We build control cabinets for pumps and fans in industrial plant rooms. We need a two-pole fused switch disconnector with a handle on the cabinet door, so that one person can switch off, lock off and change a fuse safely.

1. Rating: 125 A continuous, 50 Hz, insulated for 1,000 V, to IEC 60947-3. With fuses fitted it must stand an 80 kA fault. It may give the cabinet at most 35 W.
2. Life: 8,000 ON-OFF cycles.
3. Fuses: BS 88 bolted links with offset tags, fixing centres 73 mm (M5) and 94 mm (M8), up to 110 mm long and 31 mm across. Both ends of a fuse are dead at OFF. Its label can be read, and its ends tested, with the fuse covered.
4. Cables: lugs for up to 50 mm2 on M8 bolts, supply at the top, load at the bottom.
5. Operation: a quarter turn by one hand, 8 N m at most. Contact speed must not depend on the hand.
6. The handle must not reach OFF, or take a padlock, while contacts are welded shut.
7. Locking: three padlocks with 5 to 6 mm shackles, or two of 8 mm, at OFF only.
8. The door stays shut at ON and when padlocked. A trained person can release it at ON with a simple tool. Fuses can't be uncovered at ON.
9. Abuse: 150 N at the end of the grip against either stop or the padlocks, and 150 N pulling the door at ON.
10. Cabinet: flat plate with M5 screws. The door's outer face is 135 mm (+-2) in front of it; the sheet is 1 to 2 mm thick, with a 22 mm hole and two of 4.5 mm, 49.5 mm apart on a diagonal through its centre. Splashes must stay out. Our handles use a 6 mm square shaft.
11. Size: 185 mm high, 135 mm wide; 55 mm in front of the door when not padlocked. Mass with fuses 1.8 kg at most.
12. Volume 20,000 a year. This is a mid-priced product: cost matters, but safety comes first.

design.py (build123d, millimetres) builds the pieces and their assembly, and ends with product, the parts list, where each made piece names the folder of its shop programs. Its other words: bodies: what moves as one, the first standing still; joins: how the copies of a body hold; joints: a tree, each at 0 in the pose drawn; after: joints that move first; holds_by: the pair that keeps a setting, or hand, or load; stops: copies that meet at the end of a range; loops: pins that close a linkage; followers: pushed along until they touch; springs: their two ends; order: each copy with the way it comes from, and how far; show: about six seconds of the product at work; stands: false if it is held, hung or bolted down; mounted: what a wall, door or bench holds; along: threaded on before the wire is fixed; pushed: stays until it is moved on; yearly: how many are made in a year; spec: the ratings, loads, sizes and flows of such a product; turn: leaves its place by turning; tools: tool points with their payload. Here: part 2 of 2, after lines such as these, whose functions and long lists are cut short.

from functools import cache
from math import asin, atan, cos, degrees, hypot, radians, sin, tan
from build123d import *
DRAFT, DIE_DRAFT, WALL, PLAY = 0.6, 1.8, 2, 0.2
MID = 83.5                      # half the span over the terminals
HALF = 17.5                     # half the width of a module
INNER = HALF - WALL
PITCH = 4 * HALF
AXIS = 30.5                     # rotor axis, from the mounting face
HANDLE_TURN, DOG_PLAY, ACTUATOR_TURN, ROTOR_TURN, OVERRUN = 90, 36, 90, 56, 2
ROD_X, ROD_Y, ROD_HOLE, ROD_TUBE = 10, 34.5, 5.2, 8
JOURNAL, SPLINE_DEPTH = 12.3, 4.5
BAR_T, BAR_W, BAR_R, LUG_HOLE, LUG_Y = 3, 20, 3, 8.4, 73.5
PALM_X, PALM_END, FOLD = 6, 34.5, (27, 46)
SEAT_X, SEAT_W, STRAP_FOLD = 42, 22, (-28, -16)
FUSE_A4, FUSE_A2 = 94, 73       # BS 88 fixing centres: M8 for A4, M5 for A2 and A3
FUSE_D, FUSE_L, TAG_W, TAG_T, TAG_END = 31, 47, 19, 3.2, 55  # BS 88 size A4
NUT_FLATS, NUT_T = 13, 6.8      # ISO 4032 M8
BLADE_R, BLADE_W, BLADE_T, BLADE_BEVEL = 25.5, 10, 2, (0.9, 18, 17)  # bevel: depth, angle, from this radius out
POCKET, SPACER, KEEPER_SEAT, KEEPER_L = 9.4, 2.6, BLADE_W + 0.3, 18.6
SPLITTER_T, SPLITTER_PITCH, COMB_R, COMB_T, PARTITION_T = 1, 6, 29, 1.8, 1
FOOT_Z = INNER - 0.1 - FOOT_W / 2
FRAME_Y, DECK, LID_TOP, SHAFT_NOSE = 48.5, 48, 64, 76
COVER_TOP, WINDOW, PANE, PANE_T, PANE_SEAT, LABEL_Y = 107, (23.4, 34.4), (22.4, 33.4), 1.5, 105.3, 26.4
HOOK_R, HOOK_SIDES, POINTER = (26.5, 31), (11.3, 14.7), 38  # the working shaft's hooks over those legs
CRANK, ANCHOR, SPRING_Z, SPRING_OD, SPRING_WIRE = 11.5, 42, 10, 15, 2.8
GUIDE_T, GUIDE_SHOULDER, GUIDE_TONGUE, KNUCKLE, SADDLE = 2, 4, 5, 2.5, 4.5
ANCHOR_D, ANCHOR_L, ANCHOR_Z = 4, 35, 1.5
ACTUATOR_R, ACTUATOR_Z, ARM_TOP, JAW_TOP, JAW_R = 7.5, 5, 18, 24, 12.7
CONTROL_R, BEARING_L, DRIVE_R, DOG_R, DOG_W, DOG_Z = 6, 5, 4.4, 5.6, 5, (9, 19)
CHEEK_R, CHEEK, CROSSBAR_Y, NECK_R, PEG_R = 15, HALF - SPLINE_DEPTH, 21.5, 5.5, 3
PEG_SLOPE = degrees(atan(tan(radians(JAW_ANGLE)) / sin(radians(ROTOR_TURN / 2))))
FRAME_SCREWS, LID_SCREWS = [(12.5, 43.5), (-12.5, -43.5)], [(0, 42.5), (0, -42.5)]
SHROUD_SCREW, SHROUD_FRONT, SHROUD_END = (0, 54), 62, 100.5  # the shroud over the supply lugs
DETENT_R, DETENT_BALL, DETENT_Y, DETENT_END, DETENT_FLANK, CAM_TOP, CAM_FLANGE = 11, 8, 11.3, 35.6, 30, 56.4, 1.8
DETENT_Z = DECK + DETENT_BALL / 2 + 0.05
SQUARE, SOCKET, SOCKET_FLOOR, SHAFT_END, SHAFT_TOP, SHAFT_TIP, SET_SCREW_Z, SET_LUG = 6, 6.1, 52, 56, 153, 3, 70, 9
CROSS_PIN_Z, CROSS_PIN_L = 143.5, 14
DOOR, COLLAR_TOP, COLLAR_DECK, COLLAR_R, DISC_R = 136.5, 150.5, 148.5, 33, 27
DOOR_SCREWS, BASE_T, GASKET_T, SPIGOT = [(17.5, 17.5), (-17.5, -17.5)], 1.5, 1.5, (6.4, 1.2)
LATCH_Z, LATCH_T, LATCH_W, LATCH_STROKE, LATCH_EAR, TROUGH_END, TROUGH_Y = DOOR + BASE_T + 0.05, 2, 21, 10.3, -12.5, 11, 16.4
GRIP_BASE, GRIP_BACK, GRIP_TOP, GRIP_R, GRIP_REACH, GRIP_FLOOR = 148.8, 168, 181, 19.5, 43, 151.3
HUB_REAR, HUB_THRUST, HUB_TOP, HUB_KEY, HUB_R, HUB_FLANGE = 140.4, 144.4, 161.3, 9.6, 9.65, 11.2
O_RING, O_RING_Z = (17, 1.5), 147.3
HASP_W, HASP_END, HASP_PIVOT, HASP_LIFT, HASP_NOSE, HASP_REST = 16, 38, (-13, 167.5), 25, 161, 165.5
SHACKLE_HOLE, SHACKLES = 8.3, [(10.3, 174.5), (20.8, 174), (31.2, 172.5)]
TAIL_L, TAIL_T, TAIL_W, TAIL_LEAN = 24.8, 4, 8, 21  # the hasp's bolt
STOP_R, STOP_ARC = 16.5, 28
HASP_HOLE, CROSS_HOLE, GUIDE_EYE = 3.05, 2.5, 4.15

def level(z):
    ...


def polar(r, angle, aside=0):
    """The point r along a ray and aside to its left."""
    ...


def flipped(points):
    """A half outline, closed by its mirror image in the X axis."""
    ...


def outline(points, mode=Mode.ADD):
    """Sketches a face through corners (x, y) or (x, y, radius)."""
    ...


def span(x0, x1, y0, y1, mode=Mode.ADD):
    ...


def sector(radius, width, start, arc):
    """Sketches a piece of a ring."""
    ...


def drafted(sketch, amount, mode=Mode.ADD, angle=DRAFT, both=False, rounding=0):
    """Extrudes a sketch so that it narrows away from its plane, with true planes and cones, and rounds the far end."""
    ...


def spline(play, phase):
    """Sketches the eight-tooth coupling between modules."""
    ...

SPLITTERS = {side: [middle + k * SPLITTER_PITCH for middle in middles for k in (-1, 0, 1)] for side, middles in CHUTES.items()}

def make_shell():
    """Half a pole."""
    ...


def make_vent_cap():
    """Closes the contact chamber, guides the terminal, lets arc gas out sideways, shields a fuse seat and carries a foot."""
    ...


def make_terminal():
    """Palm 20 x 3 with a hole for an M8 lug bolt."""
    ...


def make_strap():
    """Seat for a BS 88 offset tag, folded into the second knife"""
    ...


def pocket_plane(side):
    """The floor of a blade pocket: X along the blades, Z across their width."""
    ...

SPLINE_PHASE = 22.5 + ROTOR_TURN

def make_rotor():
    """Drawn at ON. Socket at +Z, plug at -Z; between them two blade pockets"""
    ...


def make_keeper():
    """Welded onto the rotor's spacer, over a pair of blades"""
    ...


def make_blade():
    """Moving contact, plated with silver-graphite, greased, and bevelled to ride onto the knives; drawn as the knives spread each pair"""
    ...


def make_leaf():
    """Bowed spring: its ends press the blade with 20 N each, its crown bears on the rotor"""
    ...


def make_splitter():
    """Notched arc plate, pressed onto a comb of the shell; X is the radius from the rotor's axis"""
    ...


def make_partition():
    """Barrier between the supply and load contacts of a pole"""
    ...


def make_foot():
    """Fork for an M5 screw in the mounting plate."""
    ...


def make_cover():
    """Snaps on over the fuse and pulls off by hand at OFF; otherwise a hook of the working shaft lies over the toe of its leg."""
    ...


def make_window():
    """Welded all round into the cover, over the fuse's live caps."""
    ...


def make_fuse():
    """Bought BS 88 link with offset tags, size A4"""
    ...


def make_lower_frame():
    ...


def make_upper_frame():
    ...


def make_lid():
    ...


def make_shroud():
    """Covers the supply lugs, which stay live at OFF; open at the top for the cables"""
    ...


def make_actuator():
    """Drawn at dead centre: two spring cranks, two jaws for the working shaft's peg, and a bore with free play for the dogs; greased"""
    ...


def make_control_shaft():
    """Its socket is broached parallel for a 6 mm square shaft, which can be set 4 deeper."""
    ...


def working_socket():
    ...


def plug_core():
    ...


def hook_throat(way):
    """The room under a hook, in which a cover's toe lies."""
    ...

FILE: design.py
@cache
def make_working_shaft():
    """Drawn at mid travel, like a pole piece. Two splined cheeks are joined by crossbars, which stop on the control shaft.
    Each cheek has a hook that locks a fuse cover, and one hook a pointer for the state of the contacts; greased"""
    stop = ROTOR_TURN / 2 + OVERRUN
    with BuildPart() as p:
        Cylinder(CHEEK_R, 2 * (INNER - PLAY))
        Cylinder(JOURNAL, HALF, align=(Align.CENTER, Align.CENTER, Align.MIN))
        with BuildSketch(level(-HALF)) as s:
            spline(0.05, SPLINE_PHASE - ROTOR_TURN / 2)
        drafted(s, 0.3 - SPLINE_DEPTH, angle=1)
        with BuildSketch(Plane.YZ) as s:
            outline([(-20, -CHEEK - 0.25), (0, -CHEEK), (20, -CHEEK - 0.25), (20, CHEEK), (-20, CHEEK)])
            span(-20, 20, -HALF - PLAY, PLAY - INNER + 0.02)
        drafted(s, 20, Mode.SUBTRACT, -DRAFT, both=True)
        with BuildSketch(level(-CHEEK - 1)):  # a thin neck bears the peg's load with little friction
            Circle(NECK_R)
        extrude(amount=-SPLINE_DEPTH)
        with BuildSketch():  # crossbars; they strike the control shaft only beside its bearing
            outline([(0, 8.5), *(polar(r, stop, CONTROL_R - 0.05) for r in (7, 11.5)), (5.2, 15), (2.5, CROSSBAR_Y - 0.1), (0, CROSSBAR_Y)])
            mirror(about=Plane.XZ)
        extrude(amount=CHEEK + 0.5, both=True)
        with BuildPart():  # the cheeks are as thick as the hooks where the crossbars join them
            with BuildSketch(Plane.YZ) as s:
                span(0, 20, *HOOK_SIDES)
                mirror(about=Plane.XZ)
            drafted(s, 20)
            Cylinder(CHEEK_R, 2 * HALF, mode=Mode.INTERSECT)
        with BuildPart():  # the peg points at the crossing of the two axes, so that a jaw touches it along a line
            with BuildSketch(Plane.XY.rotated((0, PEG_SLOPE, 0))):
                Circle(PEG_R)
            extrude(amount=-25)
            with BuildSketch(level(-ACTUATOR_R - 1)):
                Circle(CHEEK_R)
            extrude(amount=ACTUATOR_R - CHEEK, mode=Mode.INTERSECT)
        with BuildPart():  # hooks
            with BuildSketch(Plane.YZ) as s:
                span(-22.5, 5.5, *HOOK_SIDES)
                mirror(about=Plane.XZ)
            drafted(s, POINTER)
            Cylinder(HOOK_R[1], 2 * HALF, mode=Mode.INTERSECT)
        with BuildSketch(Plane.YZ) as s:
            span(-2, 2, *HOOK_SIDES)
        drafted(s, POINTER)
        add([hook_throat(1), hook_throat(-1), working_socket(), plug_core()], mode=Mode.SUBTRACT)
    return p.part


GUIDE = flipped([(-4.2, 4.2, 3.5), (-0.2, 4.2), (1, 7.3, 1), (GUIDE_SHOULDER, 7.3, 0.5), (GUIDE_SHOULDER, 4.4), (14.5, 4.4, 1),
                 (14.5, GUIDE_TONGUE / 2, 0.6), (ANCHOR - CRANK - SADDLE - 0.6, GUIDE_TONGUE / 2, 1)])


@cache
def make_spring_guide():
    """Swings on the anchor pin and bears the spring's outer end; its tongue slides in the spring seat"""
    with BuildPart() as p:
        with BuildSketch():
            outline(GUIDE)
            Circle(GUIDE_EYE / 2, mode=Mode.SUBTRACT)
        extrude(amount=GUIDE_T)
    return p.part


@cache
def make_spring_seat():
    """Bears the spring's inner end, and rocks on a crank of the actuator with its greased saddle"""
    with BuildPart() as p:
        with BuildSketch(Plane.XZ):
            outline([(0, 1), (4, 1), (6, 2), (7.15, 3.5), (7.2, SADDLE), (4.5, SADDLE), (4.35, 15, 0.5), (0, 15)])
        revolve(axis=Axis.Z)
        Cylinder(KNUCKLE + 0.03, SPRING_OD, rotation=(0, 90, 0), mode=Mode.SUBTRACT)
        with BuildSketch(level(SADDLE)) as s:
            Rectangle(GUIDE_T + PLAY, GUIDE_TONGUE + PLAY)
        drafted(s, 12, Mode.SUBTRACT, -DRAFT)
    return p.part


def coil(outer, wire, length):
    with BuildPart() as p:
        with BuildSketch():
            Circle(outer / 2)
            Circle(outer / 2 - wire, mode=Mode.SUBTRACT)
        extrude(amount=length)
    return p.part


CRANK_PIN = polar(CRANK, 90 + ACTUATOR_TURN / 2)
SPRING_REACH = hypot(CRANK_PIN[0], ANCHOR - CRANK_PIN[1])
SPRING_LEAN = degrees(asin(-CRANK_PIN[0] / SPRING_REACH))
MAIN_SPRING = (SPRING_OD, SPRING_WIRE, SPRING_REACH - GUIDE_SHOULDER - SADDLE)  # outside, wire, fitted length
DETENT_SPRING = (DETENT_BALL, 1.3, DETENT_END - DETENT_Y - 2.95)
LOCK_SPRING = (5.4, 0.6, TROUGH_END - LATCH_EAR)


def make_main_spring():
    return coil(*MAIN_SPRING)


def make_detent_spring():
    return coil(*DETENT_SPRING)


def make_lock_spring():
    return coil(*LOCK_SPRING)


# ---------------------------------------------------------------- shaft and handle

def make_shaft():
    """6 mm square, pointed to find the hub; its cross pin keys the handle and holds the door."""
    with BuildPart() as p:
        with BuildSketch(level(SHAFT_END)):
            Rectangle(SQUARE, SQUARE)
        extrude(amount=SHAFT_TOP - SHAFT_END)
        with BuildSketch(Plane.XZ):
            outline([(SHAFT_TIP / 2, SHAFT_TOP), (SHAFT_TIP / 2 + SQUARE, SHAFT_TOP), (SHAFT_TIP / 2 + SQUARE, SHAFT_TOP - SQUARE)])
        revolve(axis=Axis.Z, mode=Mode.SUBTRACT)
        with Locations((0, 0, CROSS_PIN_Z)):
            Cylinder(CROSS_HOLE / 2, 10, rotation=(90, 0, 0), mode=Mode.SUBTRACT)
    return p.part


def tail_x(z, lift=0, behind=0):
    """Where the inner face of the hasp's tail, or a face so far behind it, crosses the level z."""
    lean = radians(TAIL_LEAN - lift)
    return HASP_PIVOT[0] - (HASP_PIVOT[1] - z) * tan(lean) - behind / cos(lean)


DIMPLE, TAIL_WAY = (-10, DOOR + 4.5), TAIL_W / 2 + PLAY


@cache
def collar_body():
    with BuildPart() as p:
        with BuildSketch(Plane.XZ):
            outline([(0, DOOR), (COLLAR_R, DOOR), (COLLAR_R - 0.1, DOOR + 1.5, 4), (DISC_R + 1.9, COLLAR_TOP, 0.8), (DISC_R + 0.5, COLLAR_TOP),
                     (DISC_R + 0.4, COLLAR_DECK), (0, COLLAR_DECK)])
        revolve(axis=Axis.Z)
        with BuildSketch(Plane.YZ.offset(-26)):  # a pin pushed in here slides the latch and frees the door at ON
            with Locations(DIMPLE):
                Circle(1.3)
        extrude(amount=-10, mode=Mode.SUBTRACT)
    return p.part


@cache
def make_collar():
    under = COLLAR_DECK - 2.5
    with BuildPart() as p:
        add(collar_body())
        with BuildSketch(Plane.XZ):
            outline([(0, DOOR), (COLLAR_R - 2.3, DOOR), (DISC_R + 0.9, under, 1), (0, under)])
        revolve(axis=Axis.Z, mode=Mode.SUBTRACT)
        with BuildSketch(level(under)) as s:  # a tube that keeps drips off the shaft and the latch on its base, with cheeks for the hasp's tail
            Circle(HUB_FLANGE + 2.2)
            span(-19, 0, -TAIL_WAY - WALL, TAIL_WAY + WALL)
            Circle(HUB_FLANGE + 0.4, mode=Mode.SUBTRACT)
            span(-20, 0, -TAIL_WAY, TAIL_WAY, Mode.SUBTRACT)
        drafted(s, LATCH_Z + LATCH_T + 0.25 - under)
        with BuildSketch(level(under)) as s:  # rib over the lock spring
            span(-9, TROUGH_END - 1, TROUGH_Y - 0.8, TROUGH_Y + 0.8)
        drafted(s, LATCH_Z + LOCK_SPRING[0] + 0.3 - under)
        with BuildSketch(level(under)) as s:  # bosses for the door screws
            with Locations(DOOR_SCREWS):
                Circle(4.6)
        drafted(s, DOOR + BASE_T - under)
        with BuildSketch(level(DOOR + BASE_T)) as s:  # spigots that set the base and stop the gasket's squeeze at 20 %
            with Locations(DOOR_SCREWS):
                Circle(SPIGOT[0] / 2)
        drafted(s, -BASE_T - SPIGOT[1])
        with BuildSketch(level(DOOR - SPIGOT[1])) as s:
            with Locations(DOOR_SCREWS):
                Circle(1.65)
        drafted(s, 11.5, Mode.SUBTRACT)
        with BuildSketch(level(under)):
            Circle(HUB_FLANGE + 1)
            span(-20, 0, -TAIL_WAY - 0.1, TAIL_WAY + 0.1, Mode.SUBTRACT)
        extrude(amount=HUB_THRUST + 0.2 - under)
        with Locations((0, 0, under)):  # bearing, with a lead-in for the O-ring
            Cylinder(HUB_R + 0.12, 6, mode=Mode.SUBTRACT)
        chamfer(p.edges().sort_by_distance((0, 0, COLLAR_TOP))[0], 0.3)
        with BuildSketch(level(under)):  # quarter-turn stop
            sector(STOP_R, 4.6, STOP_ARC / 2, -HANDLE_TURN - STOP_ARC)
        extrude(amount=2.5, mode=Mode.SUBTRACT)
        with BuildSketch(level(under)):  # the tail's arc, and the notch that lets it swing in at OFF only
            sector(2.7 - tail_x(COLLAR_DECK), 6, 180 + STOP_ARC / 2, -HANDLE_TURN - STOP_ARC)
            span(tail_x(under), tail_x(under, HASP_LIFT) + PLAY, -TAIL_WAY, TAIL_WAY)
        extrude(amount=2.5, mode=Mode.SUBTRACT)
    return p.part


def make_collar_base():
    """Closes the collar, presses the gasket, and guides the latch and its spring"""
    top, rail, side = DOOR + BASE_T, LATCH_W / 2 + PLAY, LOCK_SPRING[0] / 2 + PLAY
    with BuildPart() as p:
        with BuildSketch(level(DOOR)) as s:
            Circle(COLLAR_R - 2.5)
            span(-10, 10, COLLAR_R - 3.3, COLLAR_R, Mode.SUBTRACT)  # flat for the gate
        drafted(s, BASE_T, angle=16)
        with BuildSketch(level(DOOR)):
            Circle(CROSS_PIN_L / 2 + 0.8)
            with Locations(DOOR_SCREWS):
                Circle(SPIGOT[0] / 2 + 0.15)
        extrude(amount=BASE_T, mode=Mode.SUBTRACT)
        with BuildSketch(level(top)) as s:  # rails; the gap in the upper one stops the latch's ear both ways
            span(-10, 21, -rail - 1.5, -rail)
            span(-23, LATCH_EAR - WALL - 0.05, rail, rail + 2.5)
            span(LATCH_EAR + LATCH_STROKE, TROUGH_END + 1.5, rail, TROUGH_Y - side)
        drafted(s, LATCH_T)
        with BuildSketch(level(top)) as s:  # the spring's trough
            span(LATCH_EAR, TROUGH_END + 1.5, TROUGH_Y + side, TROUGH_Y + side + 1.5)
            span(TROUGH_END, TROUGH_END + 1.5, TROUGH_Y - side - 1, TROUGH_Y + side)
        drafted(s, LOCK_SPRING[0])
    return p.part


def grip_form(wall):
    """The cone and bar of the grip, set in by wall."""
    with BuildPart() as p:
        with BuildSketch(level(GRIP_BASE)) as s:
            with Locations((GRIP_REACH / 2, 0)):
                SlotCenterToCenter(GRIP_REACH, 2 * (GRIP_R - wall))
        drafted(s, GRIP_TOP - GRIP_BASE - wall, angle=1.5)
        fillet(p.edges().group_by(Axis.Z)[-1], 5 - wall)
        with BuildSketch(Plane.XZ):
            outline([(0, GRIP_BASE), (DISC_R - wall, GRIP_BASE), (DISC_R - wall - 0.1, COLLAR_TOP + 0.3), (GRIP_R - wall - 1.3, GRIP_TOP - 5.5), (0, GRIP_TOP - 5.5)])
        revolve(axis=Axis.Z)
        fillet(p.edges().filter_by(GeomType.HYPERBOLA), 6 + wall)
    return p.part


def hasp_room(grow):
    """The slanted, round-ended room of the hasp, grown by grow."""
    with BuildPart() as p:
        with BuildSketch(level(GRIP_FLOOR)):
            with Locations((40 - 8.6, 0)):
                SlotCenterToCenter(80, HASP_W + 2 * grow)
        extrude(amount=40, dir=(-sin(radians(30)), 0, cos(radians(30))))
    return p.part


@cache
def hasp_pocket():
    with BuildPart() as p:
        with BuildSketch(level(GRIP_FLOOR)) as s:
            span(-40, DISC_R - 4, -HASP_W / 2 - 0.05, HASP_W / 2 + 0.05)
        drafted(s, 32, angle=-DRAFT)
        with BuildSketch(level(HASP_REST)) as s:  # open at the back of the bar, where a fingertip pushes the hasp out
            span(0, 50, -HASP_W / 2 - 0.25, HASP_W / 2 + 0.25)
            Circle(HASP_END + 0.3, mode=Mode.INTERSECT)
        drafted(s, 17, angle=-DRAFT)
        add(hasp_room(0.45), mode=Mode.INTERSECT)
    return p.part


@cache
def grip_body():
    with BuildPart() as p:
        add(grip_form(0))
        add(hasp_pocket(), mode=Mode.SUBTRACT)
        with BuildSketch(level(GRIP_FLOOR)) as s:  # seat of the hub
            Rectangle(16, HASP_W + 2)
        drafted(s, HUB_TOP + 2.3 - GRIP_FLOOR)
    return p.part


@cache
def make_grip():
    with BuildPart() as p:
        add(grip_body())
        with BuildPart(mode=Mode.SUBTRACT):
            add(grip_form(2.4))
            with BuildSketch(level(GRIP_BASE)) as s:  # walls round the hasp
                span(-30, HASP_END + 2.3, -HASP_W / 2 - 2, HASP_W / 2 + 2)
            drafted(s, 33, Mode.SUBTRACT, -DRAFT)
            with BuildSketch(level(GRIP_BASE)) as s:  # neck
                Circle(DISC_R + 0.05)
                Circle(DISC_R - 2.3, mode=Mode.SUBTRACT)
            drafted(s, 33, Mode.SUBTRACT, -DRAFT)
        with BuildSketch(Plane.XZ):  # room for the fingers behind the bar
            outline([(DISC_R + 0.05, GRIP_BASE), (80, GRIP_BASE), (80, GRIP_BACK), (DISC_R + 0.3, GRIP_BACK, 3)])
        revolve(axis=Axis.Z, mode=Mode.SUBTRACT)
        with BuildSketch(level(GRIP_BASE)) as s:
            Rectangle(HUB_KEY + 0.1, HUB_KEY + 0.1)
        drafted(s, HUB_TOP - GRIP_BASE, Mode.SUBTRACT, DIE_DRAFT)
        with BuildPart(mode=Mode.SUBTRACT):  # way for the hasp's tail; its inner end stops the lift
            with BuildSketch(level(GRIP_BASE)) as s:
                span(-DISC_R, tail_x(GRIP_BASE, HASP_LIFT), -TAIL_WAY, TAIL_WAY)
            drafted(s, HASP_NOSE - GRIP_BASE)
            with BuildSketch(Plane.XZ):
                outline([(0, HASP_NOSE), (0, GRIP_BASE), *((tail_x(z, behind=TAIL_T + 0.3), z) for z in (GRIP_BASE, HASP_NOSE))])
            extrude(amount=HASP_W, both=True, mode=Mode.INTERSECT)
        with BuildSketch(level(GRIP_BASE)):
            sector(STOP_R, 4, STOP_ARC / 2, -STOP_ARC)
        extrude(amount=-2.5)
        with Locations((0, 0, HUB_TOP)):
            Cylinder(2.25, 6, mode=Mode.SUBTRACT)
        with Locations((HASP_PIVOT[0], 0, HASP_PIVOT[1])):
            Cylinder(HASP_HOLE / 2, 60, rotation=(90, 0, 0), mode=Mode.SUBTRACT)
    return p.part


@cache
def make_hasp():
    """Tips out of the grip to show three padlock holes, while its tail bolts the grip to the collar and slides the door latch shut."""
    (x, z), face = HASP_PIVOT, GRIP_TOP + 0.2
    with BuildPart() as p:
        with BuildSketch(Plane.XZ) as s:
            outline([(-25, HASP_NOSE), (x - 4, HASP_NOSE), (x + 1.5, z - 3.2), (x + 5, HASP_REST + 1), (18, HASP_REST + 1), (22, HASP_REST), (40, HASP_REST), (40, face), (-25, face)])
            with Locations([(-7 + 5.7 * i, face - 4.4) for i in range(3)]):  # thumb ribs
                Circle(5)
        drafted(s, HASP_W / 2, angle=1, both=True)
        with Locations((0, 0, 0.7)):
            add(grip_form(0), mode=Mode.INTERSECT)
        add(hasp_room(0.1), mode=Mode.INTERSECT)
        Cylinder(HASP_END, 400, mode=Mode.INTERSECT)
        with BuildSketch(Plane.YZ):  # its end narrows to the finger pad, and so finds the pocket
            outline([(HASP_W / 2, face - 2.4), (HASP_W / 2 - 2.5, HASP_REST - 1), (HASP_W / 2, HASP_REST - 1)])
            mirror(about=Plane.YZ)
        extrude(amount=40, mode=Mode.SUBTRACT)
        for way in (1, -1):
            with BuildSketch(Plane.XZ.offset(way * HASP_W / 2)) as s:
                outline([(-19.5, 150), (23, 150), (23, HASP_REST + 2.2, 1), (HASP_END - 2.4, HASP_REST + 2.2, 1), (HASP_END - 2.4, face - 2.4, 1), (-15.3, face - 2.4, 2.5),
                         (-16.4, z + 6.5), (-19.5, z - 3)])
                with Locations(HASP_PIVOT):
                    Circle(3.1, mode=Mode.SUBTRACT)
            drafted(s, -way * (HASP_W / 2 - 2), Mode.SUBTRACT)
        with BuildSketch(Plane.XZ) as s:
            with Locations(HASP_PIVOT):
                outline([(0, 0), polar(0, -90 - TAIL_LEAN, -TAIL_T), (*polar(TAIL_L, -90 - TAIL_LEAN, -TAIL_T), 1.5), (*polar(TAIL_L, -90 - TAIL_LEAN), 0.5)])
        drafted(s, TAIL_W / 2, both=True)
        for way in (1, -1):
            with BuildSketch(Plane.XZ) as s:
                with Locations(HASP_PIVOT):
                    Circle(1.56)
                with Locations(SHACKLES):
                    Circle(SHACKLE_HOLE / 2)
            drafted(s, way * HASP_W, Mode.SUBTRACT, -DRAFT)
    return p.part


@cache
def hub_casting():
    """Socket with a funnel for a 6 mm square shaft, and a slot that takes the cross pin only when handle and switch agree;
    runs in the collar, carries the O-ring and is screwed into the grip"""
    bore, cord = O_RING
    levels, reach = (HUB_THRUST, O_RING_Z - cord / 2 - 0.15, GRIP_BASE - 0.1), 2.7  # the door may stand so much nearer
    with BuildPart() as p:
        with BuildSketch(level(HUB_THRUST)) as s:
            Circle(HUB_FLANGE)
            Rectangle(15, 3 * HUB_FLANGE, mode=Mode.INTERSECT)
        drafted(s, HUB_REAR - HUB_THRUST, angle=2)
        for radius, start, end in zip((HUB_R, bore / 2 + 0.05), levels, levels[1:]):
            with BuildSketch(level(start)) as s:
                Circle(radius)
            drafted(s, end - start)
        with BuildSketch(level(levels[-1])) as s:
            Rectangle(HUB_KEY, HUB_KEY)
        drafted(s, HUB_TOP - levels[-1], angle=DIE_DRAFT)
        with BuildSketch(level(HUB_REAR)) as s:
            Rectangle(SQUARE + 0.4, SQUARE + 0.4)
        drafted(s, SHAFT_TOP + reach - HUB_REAR, Mode.SUBTRACT)
        chamfer(p.faces().sort_by(Axis.Z)[0].inner_wires()[0].edges(), 1.8)
        with BuildSketch(level(HUB_REAR)) as s:
            Rectangle(CROSS_HOLE + 1.3, CROSS_PIN_L + 0.8)
        drafted(s, CROSS_PIN_Z + CROSS_HOLE / 2 + reach - HUB_REAR, Mode.SUBTRACT, 1)
    return p.part


def make_hub():
    with BuildPart() as p:
        add(hub_casting())
        with Locations((0, 0, HUB_TOP)):  # tapped M4
            Cylinder(2, 14, mode=Mode.SUBTRACT)
    return p.part


def make_latch_plate():
    """Slides behind the cross pin. At rest its slot passes the pin at OFF only; pushed aside, it bars the pin at OFF and passes it at ON"""
    crest, face = COLLAR_DECK - 2.7, tail_x(COLLAR_DECK - 2.7) - 0.05
    with BuildPart() as p:
        with BuildSketch(level(LATCH_Z)) as s:
            outline(flipped([(-24, LATCH_W / 2, 1), (10, LATCH_W / 2, 2)]))
            span(LATCH_EAR - WALL, LATCH_EAR, 0, TROUGH_Y)
            with Locations((-LATCH_STROKE / 2, 0)):
                SlotCenterToCenter(LATCH_STROKE, 9.2, mode=Mode.SUBTRACT)
            with Locations(Pos(0, 0), Pos(-LATCH_STROKE, 0) * Rot(Z=HANDLE_TURN)):
                Rectangle(CROSS_HOLE + 1.1, CROSS_PIN_L + 1, mode=Mode.SUBTRACT)
        drafted(s, LATCH_T, angle=1)
        with BuildSketch(level(LATCH_Z)) as s:  # ear for the spring, and pad for the pin that frees the door
            span(LATCH_EAR - WALL, LATCH_EAR, TROUGH_Y - 2.6, TROUGH_Y + 2.6)
            span(-24, -21.5, DIMPLE[0] - 2.4, DIMPLE[0] + 2.4)
        drafted(s, LOCK_SPRING[0] - PLAY, angle=1)
        for thick, top in ((1.4, crest), (3.4, HUB_THRUST - 0.3)):
            with BuildSketch(level(LATCH_Z)) as s:  # post that the hasp's tail pushes
                outline(flipped([(face, 1), (face + 0.5, 3.5), (face + thick, 3.5)]))
            drafted(s, top - LATCH_Z)
    return p.part


GASKET = (2 * COLLAR_R - 0.5, 22, SPIGOT[0] + 0.2)  # outside, the door's centre hole, round the spigots


def make_gasket():
    """Seals the door's three holes"""
    with BuildPart() as p:
        add(coil(GASKET[0], (GASKET[0] - GASKET[1]) / 2, GASKET_T))
        with Locations(DOOR_SCREWS):
            Cylinder(GASKET[2] / 2, 3 * GASKET_T, mode=Mode.SUBTRACT)
    return p.part


# ---------------------------------------------------------------- standard parts

def make_nut(d, flats, height):
    with BuildPart() as p:
        with BuildSketch():
            RegularPolygon(flats / 2, 6, major_radius=False)
            Circle(d / 2, mode=Mode.SUBTRACT)
        extrude(amount=height)
    return p.part


def make_lock_nut():
    with BuildPart() as p:
        add([make_nut(4, 7, 3.2), coil(6.6, 1.3, 5)])
    return p.part


def make_screw(d, length, head, height, rounding):
    with BuildPart() as p:
        with BuildSketch():
            Circle(head / 2)
        extrude(amount=height)
        fillet(p.edges().sort_by(Axis.Z)[-1], rounding)
        Cylinder(d / 2, length, align=(Align.CENTER, Align.CENTER, Align.MAX))
    return p.part


def make_pin(d, length, end=Align.MIN):
    with BuildPart() as p:
        Cylinder(d / 2, length, align=(Align.CENTER, Align.CENTER, end))
    return p.part


def make_hasp_pin():
    """The knurl is drawn plain, at its mean diameter"""
    with BuildPart() as p:
        add([make_pin(3, 24), make_pin(3.14, 4)])
    return p.part


def make_rod_cap():
    """Insulates a tie rod's end; pushed over the nut, whose flats it grips"""
    with BuildPart() as p:
        add(make_pin(13, 10))
        with BuildSketch():
            RegularPolygon(3.48, 6, major_radius=False)
        extrude(amount=8.5, mode=Mode.SUBTRACT)
        add(make_pin(9.6, 1.2), mode=Mode.SUBTRACT)  # room for the washer
    return p.part


FRONT = Plane((0, 0, MID), (1, 0, 0), (0, -1, 0)).location
SIDE = Plane((0, -AXIS, MID), (0, -1, 0), (-1, 0, 0)).location
SHIFTS = [Pos(x, 0, 0) for x in (-PITCH / 2, PITCH / 2)]
POLES = [shift * SIDE for shift in SHIFTS]
HALVES = [pole * Rot(X=turn) for pole in POLES for turn in (0, 180)]
POCKETS = [pole * Rot(Z=-ROTOR_TURN) * pocket_plane(side).location for pole in POLES for side in (1, -1)]
BLADES = [pocket * Pos(Z=(KEEPER_SEAT - BLADE_W) / 2) * Rot(Z=turn) * Rot(X=90) * Pos(Z=BAR_T / 2) for pocket in POCKETS for turn in (0, 180)]
FUSE_BOLTS = [half * Pos(SEAT_X, -FUSE_A4 / 2) * Rot(Y=90) for half in HALVES]
RODS = [SIDE * Pos(-way * ROD_X, way * ROD_Y) for way in (1, -1)]
ROD_ENDS = [rod * Rot(X=turn) * Pos(Z=3 * HALF) for rod in RODS for turn in (0, 180)]
TOGGLES = [FRONT * Rot(Z=turn) * Pos(0, ANCHOR, SPRING_Z) * Rot(Z=-90 - SPRING_LEAN) for turn in (0, 180)]
DETENTS = [FRONT * Rot(Z=turn) * Pos(Z=DETENT_Z) for turn in (0, 180)]
TROUGH = FRONT * Pos(0, TROUGH_Y, LATCH_Z + LOCK_SPRING[0] / 2)
ALONG = Rot(Y=90) * Rot(Z=90)

if __name__ == "__main__":
    shell, cap, terminal, strap, foot = make_shell(), make_vent_cap(), make_terminal(), make_strap(), make_foot()
    rotor, keeper, blade, leaf, splitter, fuse = make_rotor(), make_keeper(), make_blade(), make_leaf(), make_splitter(), make_fuse()
    nut4, nut8, washer4, washer8 = make_lock_nut(), make_nut(8, NUT_FLATS, NUT_T), coil(9, 2.35, 0.8), coil(16, 3.9, 1.4)
    assembly = Compound(children=[
        *[half * shell for half in HALVES],  # Pole shell
        *[half * cap for half in HALVES],  # Vent cap
        *[half * Pos(PALM_X) * Rot(Y=-90) * terminal for half in HALVES],  # Terminal
        *[half * Pos(SEAT_X) * Rot(Y=-90) * strap for half in HALVES],  # Fuse strap
        *[HALVES[i] * Rot(X=turn) * Pos(-AXIS, 0, z) * ALONG * foot for i in (0, 3) for turn, z in ((0, FOOT_Z), (180, -FOOT_Z))],  # Foot
        *[half * Rot(Z=a) * Rot(X=90) * Pos(Z=-SPLITTER_T / 2) * splitter for half, side in zip(HALVES, (1, -1) * 2) for a in SPLITTERS[side]],  # Splitter plate
        *[pole * Pos(Z=-PARTITION_T / 2) * make_partition() for pole in POLES],  # Partition
        *[pole * Rot(Z=-ROTOR_TURN) * rotor for pole in POLES],  # Rotor
        *[pocket * Pos(Z=KEEPER_SEAT) * Rot(X=90) * keeper for pocket in POCKETS],  # Blade keeper
        *[place * blade for place in BLADES],  # Contact blade
        *[place * Pos(Z=BLADE_T) * leaf for place in BLADES],  # Contact spring
        *[shift * FRONT * Pos(Z=AXIS + SEAT_X) * fuse for shift in SHIFTS],  # Fuse link
        *[place * Pos(Z=-BAR_T - NUT_T) * nut8 for place in FUSE_BOLTS],  # Fuse nut
        *[place * Pos(Z=TAG_T) * washer8 for place in FUSE_BOLTS],  # Fuse washer
        *[place * Pos(Z=TAG_T + 1.4) * make_screw(8, 14, 13, 8, 0.8) for place in FUSE_BOLTS],  # Fuse bolt
        *[shift * FRONT * Rot(Z=turn) * make_cover() for shift, turn in zip(SHIFTS, (0, 180))],  # Fuse cover
        *[shift * FRONT * Pos(Z=PANE_SEAT) * make_window() for shift in SHIFTS],  # Window
        FRONT * make_lower_frame(),  # Lower frame-1
        FRONT * make_upper_frame(),  # Upper frame-1
        FRONT * make_lid(),  # Lid-1
        *[FRONT * Pos(*at, DECK) * make_screw(2.9, 25, 5.5, 2.4, 1.2) for at in FRAME_SCREWS],  # Frame screw
        *[FRONT * Pos(*at, DECK + WALL) * make_screw(2.9, 9.5, 5.5, 2.4, 1.2) for at in LID_SCREWS],  # Lid screw
        FRONT * make_shroud(),  # Terminal shroud-1
        FRONT * Pos(*SHROUD_SCREW, DECK + WALL) * make_screw(2.9, 9.5, 5.5, 2.4, 1.2),  # Shroud screw-1
        FRONT * Rot(Z=ACTUATOR_TURN / 2) * make_actuator(),  # Actuator-1
        SIDE * Rot(Z=-ROTOR_TURN / 2) * make_working_shaft(),  # Working shaft-1
        FRONT * make_control_shaft(),  # Control shaft-1
        *[place * Pos(Z=-GUIDE_T / 2) * make_spring_guide() for place in TOGGLES],  # Spring guide
        *[place * Pos(GUIDE_SHOULDER) * ALONG * make_main_spring() for place in TOGGLES],  # Main spring
        *[place * Pos(SPRING_REACH) * Rot(Y=-90) * make_spring_seat() for place in TOGGLES],  # Spring seat
        *[FRONT * Pos(0, way * ANCHOR, ANCHOR_Z) * make_pin(ANCHOR_D, ANCHOR_L) for way in (1, -1)],  # Anchor pin
        *[place * Pos(0, DETENT_Y) * Sphere(DETENT_BALL / 2) for place in DETENTS],  # Detent ball
        *[place * Pos(0, DETENT_END) * Rot(X=90) * make_detent_spring() for place in DETENTS],  # Detent spring
        *[rod * Pos(Z=60) * make_pin(4, 120, Align.MAX) for rod in RODS],  # Tie rod
        *[rod * Pos(Z=0.1 - 3 * HALF) * coil(5, 0.45, 6 * HALF - 0.2) for rod in RODS],  # Rod sleeve
        *[place * washer4 for place in ROD_ENDS],  # Rod washer
        *[place * Pos(Z=0.8) * nut4 for place in ROD_ENDS],  # Rod nut
        *[place * make_rod_cap() for place in ROD_ENDS],  # Rod cap
        FRONT * make_shaft(),  # Square shaft-1
        FRONT * Pos(0, CROSS_PIN_L / 2, CROSS_PIN_Z) * Rot(X=90) * coil(CROSS_HOLE + 0.05, 0.5, CROSS_PIN_L),  # Cross pin-1
        FRONT * Pos(0, SQUARE / 2 + 6, SET_SCREW_Z) * Rot(X=-90) * make_pin(4, 6, Align.MAX),  # Set screw, thread lock-1
        FRONT * make_collar(),  # Collar-1
        FRONT * make_collar_base(),  # Collar base-1
        FRONT * make_latch_plate(),  # Latch plate-1
        FRONT * Pos(Z=DOOR - GASKET_T) * make_gasket(),  # Gasket-1
        *[FRONT * Pos(*at, DOOR - SPIGOT[1]) * Rot(X=180) * make_screw(4, 10, 7.6, 3.3, 1.6) for at in DOOR_SCREWS],  # Door screw
        FRONT * make_hub(),  # Hub-1
        FRONT * Pos(Z=O_RING_Z) * Torus(sum(O_RING) / 2, O_RING[1] / 2),  # Hub seal-1
        FRONT * make_grip(),  # Grip-1
        FRONT * Pos(Z=HUB_TOP + 2.3) * make_screw(4, 8, 7.6, 2.2, 1.1),  # Grip screw, thread lock-1
        FRONT * make_hasp(),  # Hasp-1
        FRONT * Pos(HASP_PIVOT[0], 12, HASP_PIVOT[1]) * Rot(X=90) * make_hasp_pin(),  # Hasp pin-1
        TROUGH * Pos(LATCH_EAR) * ALONG * make_lock_spring(),  # Lock spring-1
    ])


def spot(x, y, z, frame=FRONT):
    return list((frame * Pos(x, y, z)).position)


def made(name, material, finish):
    return {name: {"folder": name.lower().replace(" ", "_"), "material": material, "finish": finish}}


def copies(name, first, last):
    return [f"{name}-{i}" for i in range(first, last + 1)]


LEFT, RIGHT, AHEAD, BEHIND, UP, DOWN = [-1, 0, 0], [1, 0, 0], [0, -1, 0], [0, 1, 0], [0, 0, 1], [0, 0, -1]


def put(names, way=None, travel=60):
    return {"put": [names] if isinstance(names, str) else names} | ({"from": list(way), "travel": travel} if way else {})


def pole_steps(n):
    """Builds pole n in its left shell."""
    a, b = 2 * n - 1, 2 * n
    rotor = [put(f"Rotor-{n}")]
    for k in (a, b):
        way = Plane(POCKETS[k - 1]).z_dir
        rotor += [put(copies("Contact blade", 2 * k - 1, 2 * k), way, 20), put(copies("Contact spring", 2 * k - 1, 2 * k), way, 20), put(f"Blade keeper-{k}", way, 20)]
    rotor += [put(f"Partition-{n}", AHEAD)]
    ends = [{"group": f"end {k}", "steps": [put(f"Vent cap-{k}"), put(f"Terminal-{k}", DOWN if k == a else UP), put(f"Foot-{k if n == 1 else a + b - k}", LEFT if n == 1 else RIGHT)]}
            for k in (a, b)]
    halves = [{"group": f"half {k}", "steps": [put(f"Pole shell-{k}"), put(copies("Splitter plate", 6 * k - 5, 6 * k), way)]} for k, way in ((a, RIGHT), (b, LEFT))]
    return [{"group": f"rotor {n}", "steps": rotor}, *ends, *halves,
            {"group": f"pole {n}", "steps": [
                put(f"@half {a}"), put(f"Fuse strap-{a}", RIGHT), put(f"@end {a}", RIGHT), put(f"@rotor {n}", RIGHT), put(f"@end {b}", RIGHT),
                put(f"Fuse strap-{b}", RIGHT), put(copies("Fuse nut", a, b), RIGHT), put(f"@half {b}", RIGHT)]},
            {"group": f"cover {n}", "steps": [put(f"Fuse cover-{n}"), put(f"Window-{n}", AHEAD, 20)]}]


ROTOR_RANGE, LAG = [-OVERRUN, ROTOR_TURN + OVERRUN], DOG_PLAY / 2


def throw(way):
    """The hand takes up the dogs' play and winds the springs to dead centre; they throw the contacts, and the cam takes the handle home."""
    middle = HANDLE_TURN / 2
    return [{"move": {"handle": middle + way * turn, "actuator": way * lead}, "seconds": seconds}
            for turn, lead, seconds in ((LAG - middle, -LAG, 0.4), (LAG, -LAG, 1), (middle - LAG, LAG, 0.3), (middle, 0, 0.4))]


GREY, BLACK, NYLON, ZINC = "#7b8082 plastic", "#1b1b1c plastic", "PA6-GF30 V0", "zinc steel"
product = {
    "name": "Two-pole fuse switch disconnector, 125 A, with door handle",
    "yearly": 20000,
    "pieces": {
        **made("Pole shell", NYLON, GREY), **made("Vent cap", NYLON, "white plastic"), **made("Fuse cover", "PC V0", GREY), **made("Window", "PC V0", "clear"),
        **made("Terminal", "copper ETP", "silver"), **made("Fuse strap", "copper ETP", "silver"), **made("Contact blade", "copper ETP", "silver"),
        **made("Contact spring", "stainless spring steel 301", "stainless steel"), **made("Splitter plate", "steel DC01", ZINC),
        **made("Rotor", NYLON, "#55595b plastic"), **made("Blade keeper", NYLON, "#55595b plastic"), **made("Partition", "vulcanised fibre", "#8a4a3a plastic"),
        **made("Foot", "structural steel S355", ZINC), **made("Lower frame", NYLON, GREY), **made("Upper frame", NYLON, GREY), **made("Lid", "PC V0", GREY), **made("Terminal shroud", "PC V0", GREY),
        **made("Actuator", "zinc", "zinc"), **made("Working shaft", "zinc", "zinc"), **made("Control shaft", "zinc", "zinc"),
        **made("Spring guide", "steel DC01", ZINC), **made("Spring seat", NYLON, "white plastic"),
        **made("Main spring", "spring steel", "steel"), **made("Detent spring", "spring steel", "steel"),
        **made("Square shaft", "alloy steel 42CrMo4", ZINC), **made("Collar", "PA6-GF30", BLACK), **made("Grip", "PA6-GF30", BLACK), **made("Hasp", "PA6-GF30", "#d02c14 plastic"),
        **made("Hub", "zinc", "zinc"), **made("Collar base", "PA6-GF30", BLACK), **made("Lock spring", "stainless steel 304", "stainless steel"),
        **made("Latch plate", "zinc", "zinc"), **made("Gasket", "rubber EPDM", "black rubber"),
        "Fuse link": {"bought": "fuse link BS 88 A4 gG 125 A 80 kA", "finish": "#3c3c3c plastic", "material": "ceramic", "grams": 140},
        "Rod sleeve": {"bought": "insulating sleeve 4.1 x 0.45, PTFE", "finish": "white plastic", "material": "PTFE", "grams": 1.5},
        "Fuse washer": {"bought": "conical contact washer M8, 16 x 8.2 x 1.4", "finish": ZINC, "material": "spring steel", "grams": 1.6},  # drawn pressed flat
        "Cross pin": {"bought": "slotted spring pin ISO 8752 2.5 x 14", "finish": "steel", "material": "spring steel", "grams": 0.3},
        "Hasp pin": {"bought": "knurled pin 3 x 24, knurl 3.3 x 4 at one end", "finish": "stainless steel", "material": "stainless steel 303", "grams": 1.3},
        "Fuse bolt": {"bought": "ISO4762 M8x14"}, "Fuse nut": {"bought": "ISO4032 M8"},
        "Tie rod": {"bought": "ROD M4x120"}, "Rod washer": {"bought": "ISO7089 M4"}, "Rod nut": {"bought": "ISO10511 M4"},
        "Rod cap": {"bought": "push-on insulating cap for M4 nuts, 13 x 10, EPDM", "finish": "black rubber", "material": "rubber EPDM", "grams": 1.1},
        "Frame screw": {"bought": "TAPPING 2.9x25"}, "Lid screw": {"bought": "TAPPING 2.9x9.5"}, "Shroud screw": {"bought": "TAPPING 2.9x9.5"}, "Door screw": {"bought": "TAPPING 4x10"},
        "Grip screw, thread lock": {"bought": "ISO7380 M4x8"}, "Set screw, thread lock": {"bought": "ISO4026 M4x6"},
        "Anchor pin": {"bought": "ISO2338 4x35"}, "Detent ball": {"bought": "BALL 8"}, "Hub seal": {"bought": "ORING 17x1.5"},
    },
    "bodies": {
        "frame": ["Lower frame-1"],
        "handle": ["Grip-1", "Hub-1", "Hub seal-1", "Grip screw, thread lock-1", "Hasp pin-1", "Square shaft-1", "Cross pin-1", "Set screw, thread lock-1", "Control shaft-1"],
        "actuator": ["Actuator-1"],
        # The splines between the modules have a little play, and at OFF the floating blades close in onto the rotor's spacers
        "rotors": ["Working shaft-1", *copies("Rotor", 1, 2), *copies("Blade keeper", 1, 4), *copies("Contact blade", 1, 8), *copies("Contact spring", 1, 8)],
        **{f"{body} {n}": [f"{piece}-{n}"] for body, piece in (("guide", "Spring guide"), ("seat", "Spring seat"), ("detent", "Detent ball")) for n in (1, 2)},
        "hasp": ["Hasp-1"], "lock": ["Latch plate-1"],
    },
    "joins": [
        *[[f"Blade keeper-{k}", f"Rotor-{(k + 1) // 2}", "weld"] for k in range(1, 5)],
        *[[f"Window-{n}", f"Fuse cover-{n}", "weld"] for n in (1, 2)],
        *[[f"Fuse cover-{(k + 1) // 2}", f"Pole shell-{k}", "snap"] for k in range(1, 5)],
        *[[f"Splitter plate-{k}", f"Pole shell-{(k + 5) // 6}", "press"] for k in range(1, 25)],
        *[[f"Rod cap-{k}", f"Rod nut-{k}", "press"] for k in range(1, 5)],
        ["Cross pin-1", "Square shaft-1", "press"], ["Hasp pin-1", "Grip-1", "press"], ["Gasket-1", "Collar-1", "glue"],  # the gasket is self-adhesive
    ],
    "joints": [
        {"name": "handle", "type": "hinge", "on": "frame", "moves": "handle", "at": spot(0, 0, DECK), "axis": BEHIND, "range": [0, HANDLE_TURN], "after": {"actuator": 0}, "holds_by": ["Detent ball-1", "Control shaft-1"]},
        # The actuator rides on the control shaft, free between its dogs: it lags until dead centre, and then the main springs throw it ahead
        {"name": "actuator", "type": "hinge", "on": "handle", "moves": "actuator", "at": spot(0, 0, SPRING_Z), "axis": BEHIND, "range": [-LAG, LAG], "after": {"handle": HANDLE_TURN / 2}},
        {"name": "rotors", "type": "hinge", "on": "frame", "moves": "rotors", "at": spot(0, 0, AXIS), "axis": LEFT, "range": ROTOR_RANGE},
        *[{"name": f"guide {n}", "type": "hinge", "on": "frame", "moves": f"guide {n}", "at": spot(0, 0, 0, place), "axis": AHEAD, "range": [0, 2 * SPRING_LEAN]} for n, place in enumerate(TOGGLES, 1)],
        *[{"name": f"seat {n}", "type": "slide", "on": f"guide {n}", "moves": f"seat {n}", "at": spot(SPRING_REACH, 0, 0, place), "axis": list(-Plane(place).x_dir),
           "range": [0, SPRING_REACH - ANCHOR + CRANK]} for n, place in enumerate(TOGGLES, 1)],
        *[{"name": f"detent {n}", "type": "slide", "on": "frame", "moves": f"detent {n}", "at": spot(0, DETENT_Y, 0, place), "axis": way, "range": [0, 3.5]}
          for n, place, way in zip((1, 2), DETENTS, (UP, DOWN))],
        {"name": "hasp", "type": "hinge", "on": "handle", "moves": "hasp", "at": spot(HASP_PIVOT[0], 0, HASP_PIVOT[1]), "axis": DOWN, "range": [0, HASP_LIFT]},
        {"name": "lock", "type": "slide", "on": "frame", "moves": "lock", "at": spot(0, 0, LATCH_Z), "axis": RIGHT, "range": [0, LATCH_STROKE]},
    ],
    "loops": [{"between": [f"seat {n}", "actuator"], "type": "slot", "at": spot(SPRING_REACH, 0, 0, place), "axis": AHEAD, "along": list(Plane(place).x_dir)}
              for n, place in enumerate(TOGGLES, 1)],  # the saddles are open towards the cranks
    "stops": [
        *[{"joint": "handle", "at": a, "between": ["Grip-1", "Collar-1"]} for a in (0, HANDLE_TURN)],
        *[{"joint": "actuator", "at": a, "between": ["Actuator-1", "Control shaft-1"]} for a in (-LAG, LAG)],
        *[{"joint": "rotors", "at": a, "between": ["Working shaft-1", "Control shaft-1"]} for a in ROTOR_RANGE],
        *[{"joint": "hasp", "at": a, "between": ["Hasp-1", "Grip-1"]} for a in (0, HASP_LIFT)],
        *[{"joint": "lock", "at": a, "between": ["Latch plate-1", "Collar base-1"]} for a in (0, LATCH_STROKE)],
    ],
    "followers": [
        {"joint": "rotors", "between": ["Working shaft-1", "Actuator-1"], "pushed": True},
        *[{"joint": f"detent {n}", "between": [f"Detent ball-{n}", "Control shaft-1"], "toward": -1} for n in (1, 2)],
        *[{"joint": f"seat {n}", "between": [f"Spring seat-{n}", "Actuator-1"], "toward": -1} for n in (1, 2)],
        {"joint": "lock", "between": ["Latch plate-1", "Hasp-1"], "toward": -1},
    ],
    "springs": [
        *[{"copy": f"Main spring-{n}", "from": [f"guide {n}", spot(GUIDE_SHOULDER, 0, 0, place)], "to": [f"seat {n}", spot(SPRING_REACH - SADDLE, 0, 0, place)]}
          for n, place in enumerate(TOGGLES, 1)],
        *[{"copy": f"Detent spring-{n}", "from": ["frame", spot(0, DETENT_END, 0, place)], "to": [f"detent {n}", spot(0, DETENT_END - DETENT_SPRING[2], 0, place)]}
          for n, place in enumerate(DETENTS, 1)],
        {"copy": "Lock spring-1", "from": ["frame", spot(TROUGH_END, 0, 0, TROUGH)], "to": ["lock", spot(LATCH_EAR, 0, 0, TROUGH)]},
    ],
    # At assembly, contact grease goes on blades and knives, and lithium grease on all that slides in the mechanism and the handle
    "order": [
        *pole_steps(1), *pole_steps(2),
        *[{"group": f"toggle {n}", "steps": [put(f"Spring guide-{n}"), put(f"Main spring-{n}", Plane(place).x_dir, 40), put(f"Spring seat-{n}", Plane(place).x_dir, 40)]}
          for n, place in enumerate(TOGGLES, 1)],
        {"group": "latch", "steps": [put("Collar base-1"), put("Latch plate-1", AHEAD, 20), put("Lock spring-1", AHEAD, 20)]},
        {"group": "shaft", "steps": [put("Square shaft-1"), put("Cross pin-1", UP, 20)]},
        {"group": "handle", "steps": [
            put("Collar-1"), put("Hub-1", BEHIND, 30), put("Hub seal-1", AHEAD, 20), put("Grip-1", AHEAD, 30), put("Grip screw, thread lock-1", AHEAD, 40),
            put("Hasp-1", AHEAD, 50) | {"turn": {"at": spot(HASP_PIVOT[0], 0, HASP_PIVOT[1]), "axis": DOWN, "angle": TAIL_LEAN}}, put("Hasp pin-1", UP, 40),
            put("@latch", BEHIND, 20), put("Gasket-1", BEHIND, 20), put(copies("Door screw", 1, 2), BEHIND, 20)]},
        # The main springs go in free; a press pushes the actuator down between them, and its pointed cranks squeeze each by 3
        put("Lower frame-1"), put(copies("Anchor pin", 1, 2), AHEAD), put("@toggle 1", AHEAD), put("@toggle 2", AHEAD), put("Actuator-1", AHEAD),
        put("Working shaft-1", AHEAD), put("Upper frame-1", AHEAD), put(copies("Frame screw", 1, 2), AHEAD), put(copies("Detent ball", 1, 2), AHEAD),
        put("Control shaft-1", AHEAD, 70), put(copies("Detent spring", 1, 2), AHEAD), put("Lid-1", AHEAD),
        put(copies("Lid screw", 1, 2), AHEAD),
        put("@pole 1", LEFT), put("@pole 2", RIGHT), put(copies("Rod sleeve", 1, 2), LEFT, 120), put(copies("Tie rod", 1, 2), LEFT, 130),
        *[put([f"{name}-{k}", f"{name}-{k + 2}"], way, 20) for name in ("Rod washer", "Rod nut", "Rod cap") for k, way in ((1, LEFT), (2, RIGHT))],
        put(copies("Fuse link", 1, 2), AHEAD), put(copies("Fuse washer", 1, 4), AHEAD), put(copies("Fuse bolt", 1, 4), AHEAD), put("@cover 1", AHEAD), put("@cover 2", AHEAD),
        put("Terminal shroud-1", AHEAD), put("Shroud screw-1", AHEAD),
        put("@shaft", AHEAD), put("Set screw, thread lock-1", UP, 20), put("@handle", AHEAD),
    ],
    "show": [*throw(1), *throw(-1), {"move": {"hasp": HASP_LIFT}, "seconds": 1}, {"move": {"hasp": 0}, "seconds": 1}],
    "stands": False,
    "mounted": [*copies("Foot", 1, 4), *copies("Door screw", 1, 2)],  # the door, 1 to 2 thick, is clamped between the gasket and the screws' heads, which touch here

    # 1000 V is the most for the switch itself; fuse links of this size allow less, and set the limit in use
    "spec": {"volts": 1000, "amps": 125, "hz": 50, "ka": 80, "watts_lost": 31, "grams": 1595,
             "work": [{"drive": "handle", "by": "hand", "out": "rotors", "travel": ROTOR_TURN}], "loads": [{"joint": "handle", "newtons": 150}],
             "swap": {"pull": AHEAD, "grip": "Fuse link-1", "live": False, "tools": True},
             "mates": [[name, "lug M8"] for name in copies("Terminal", 1, 4)]},
}
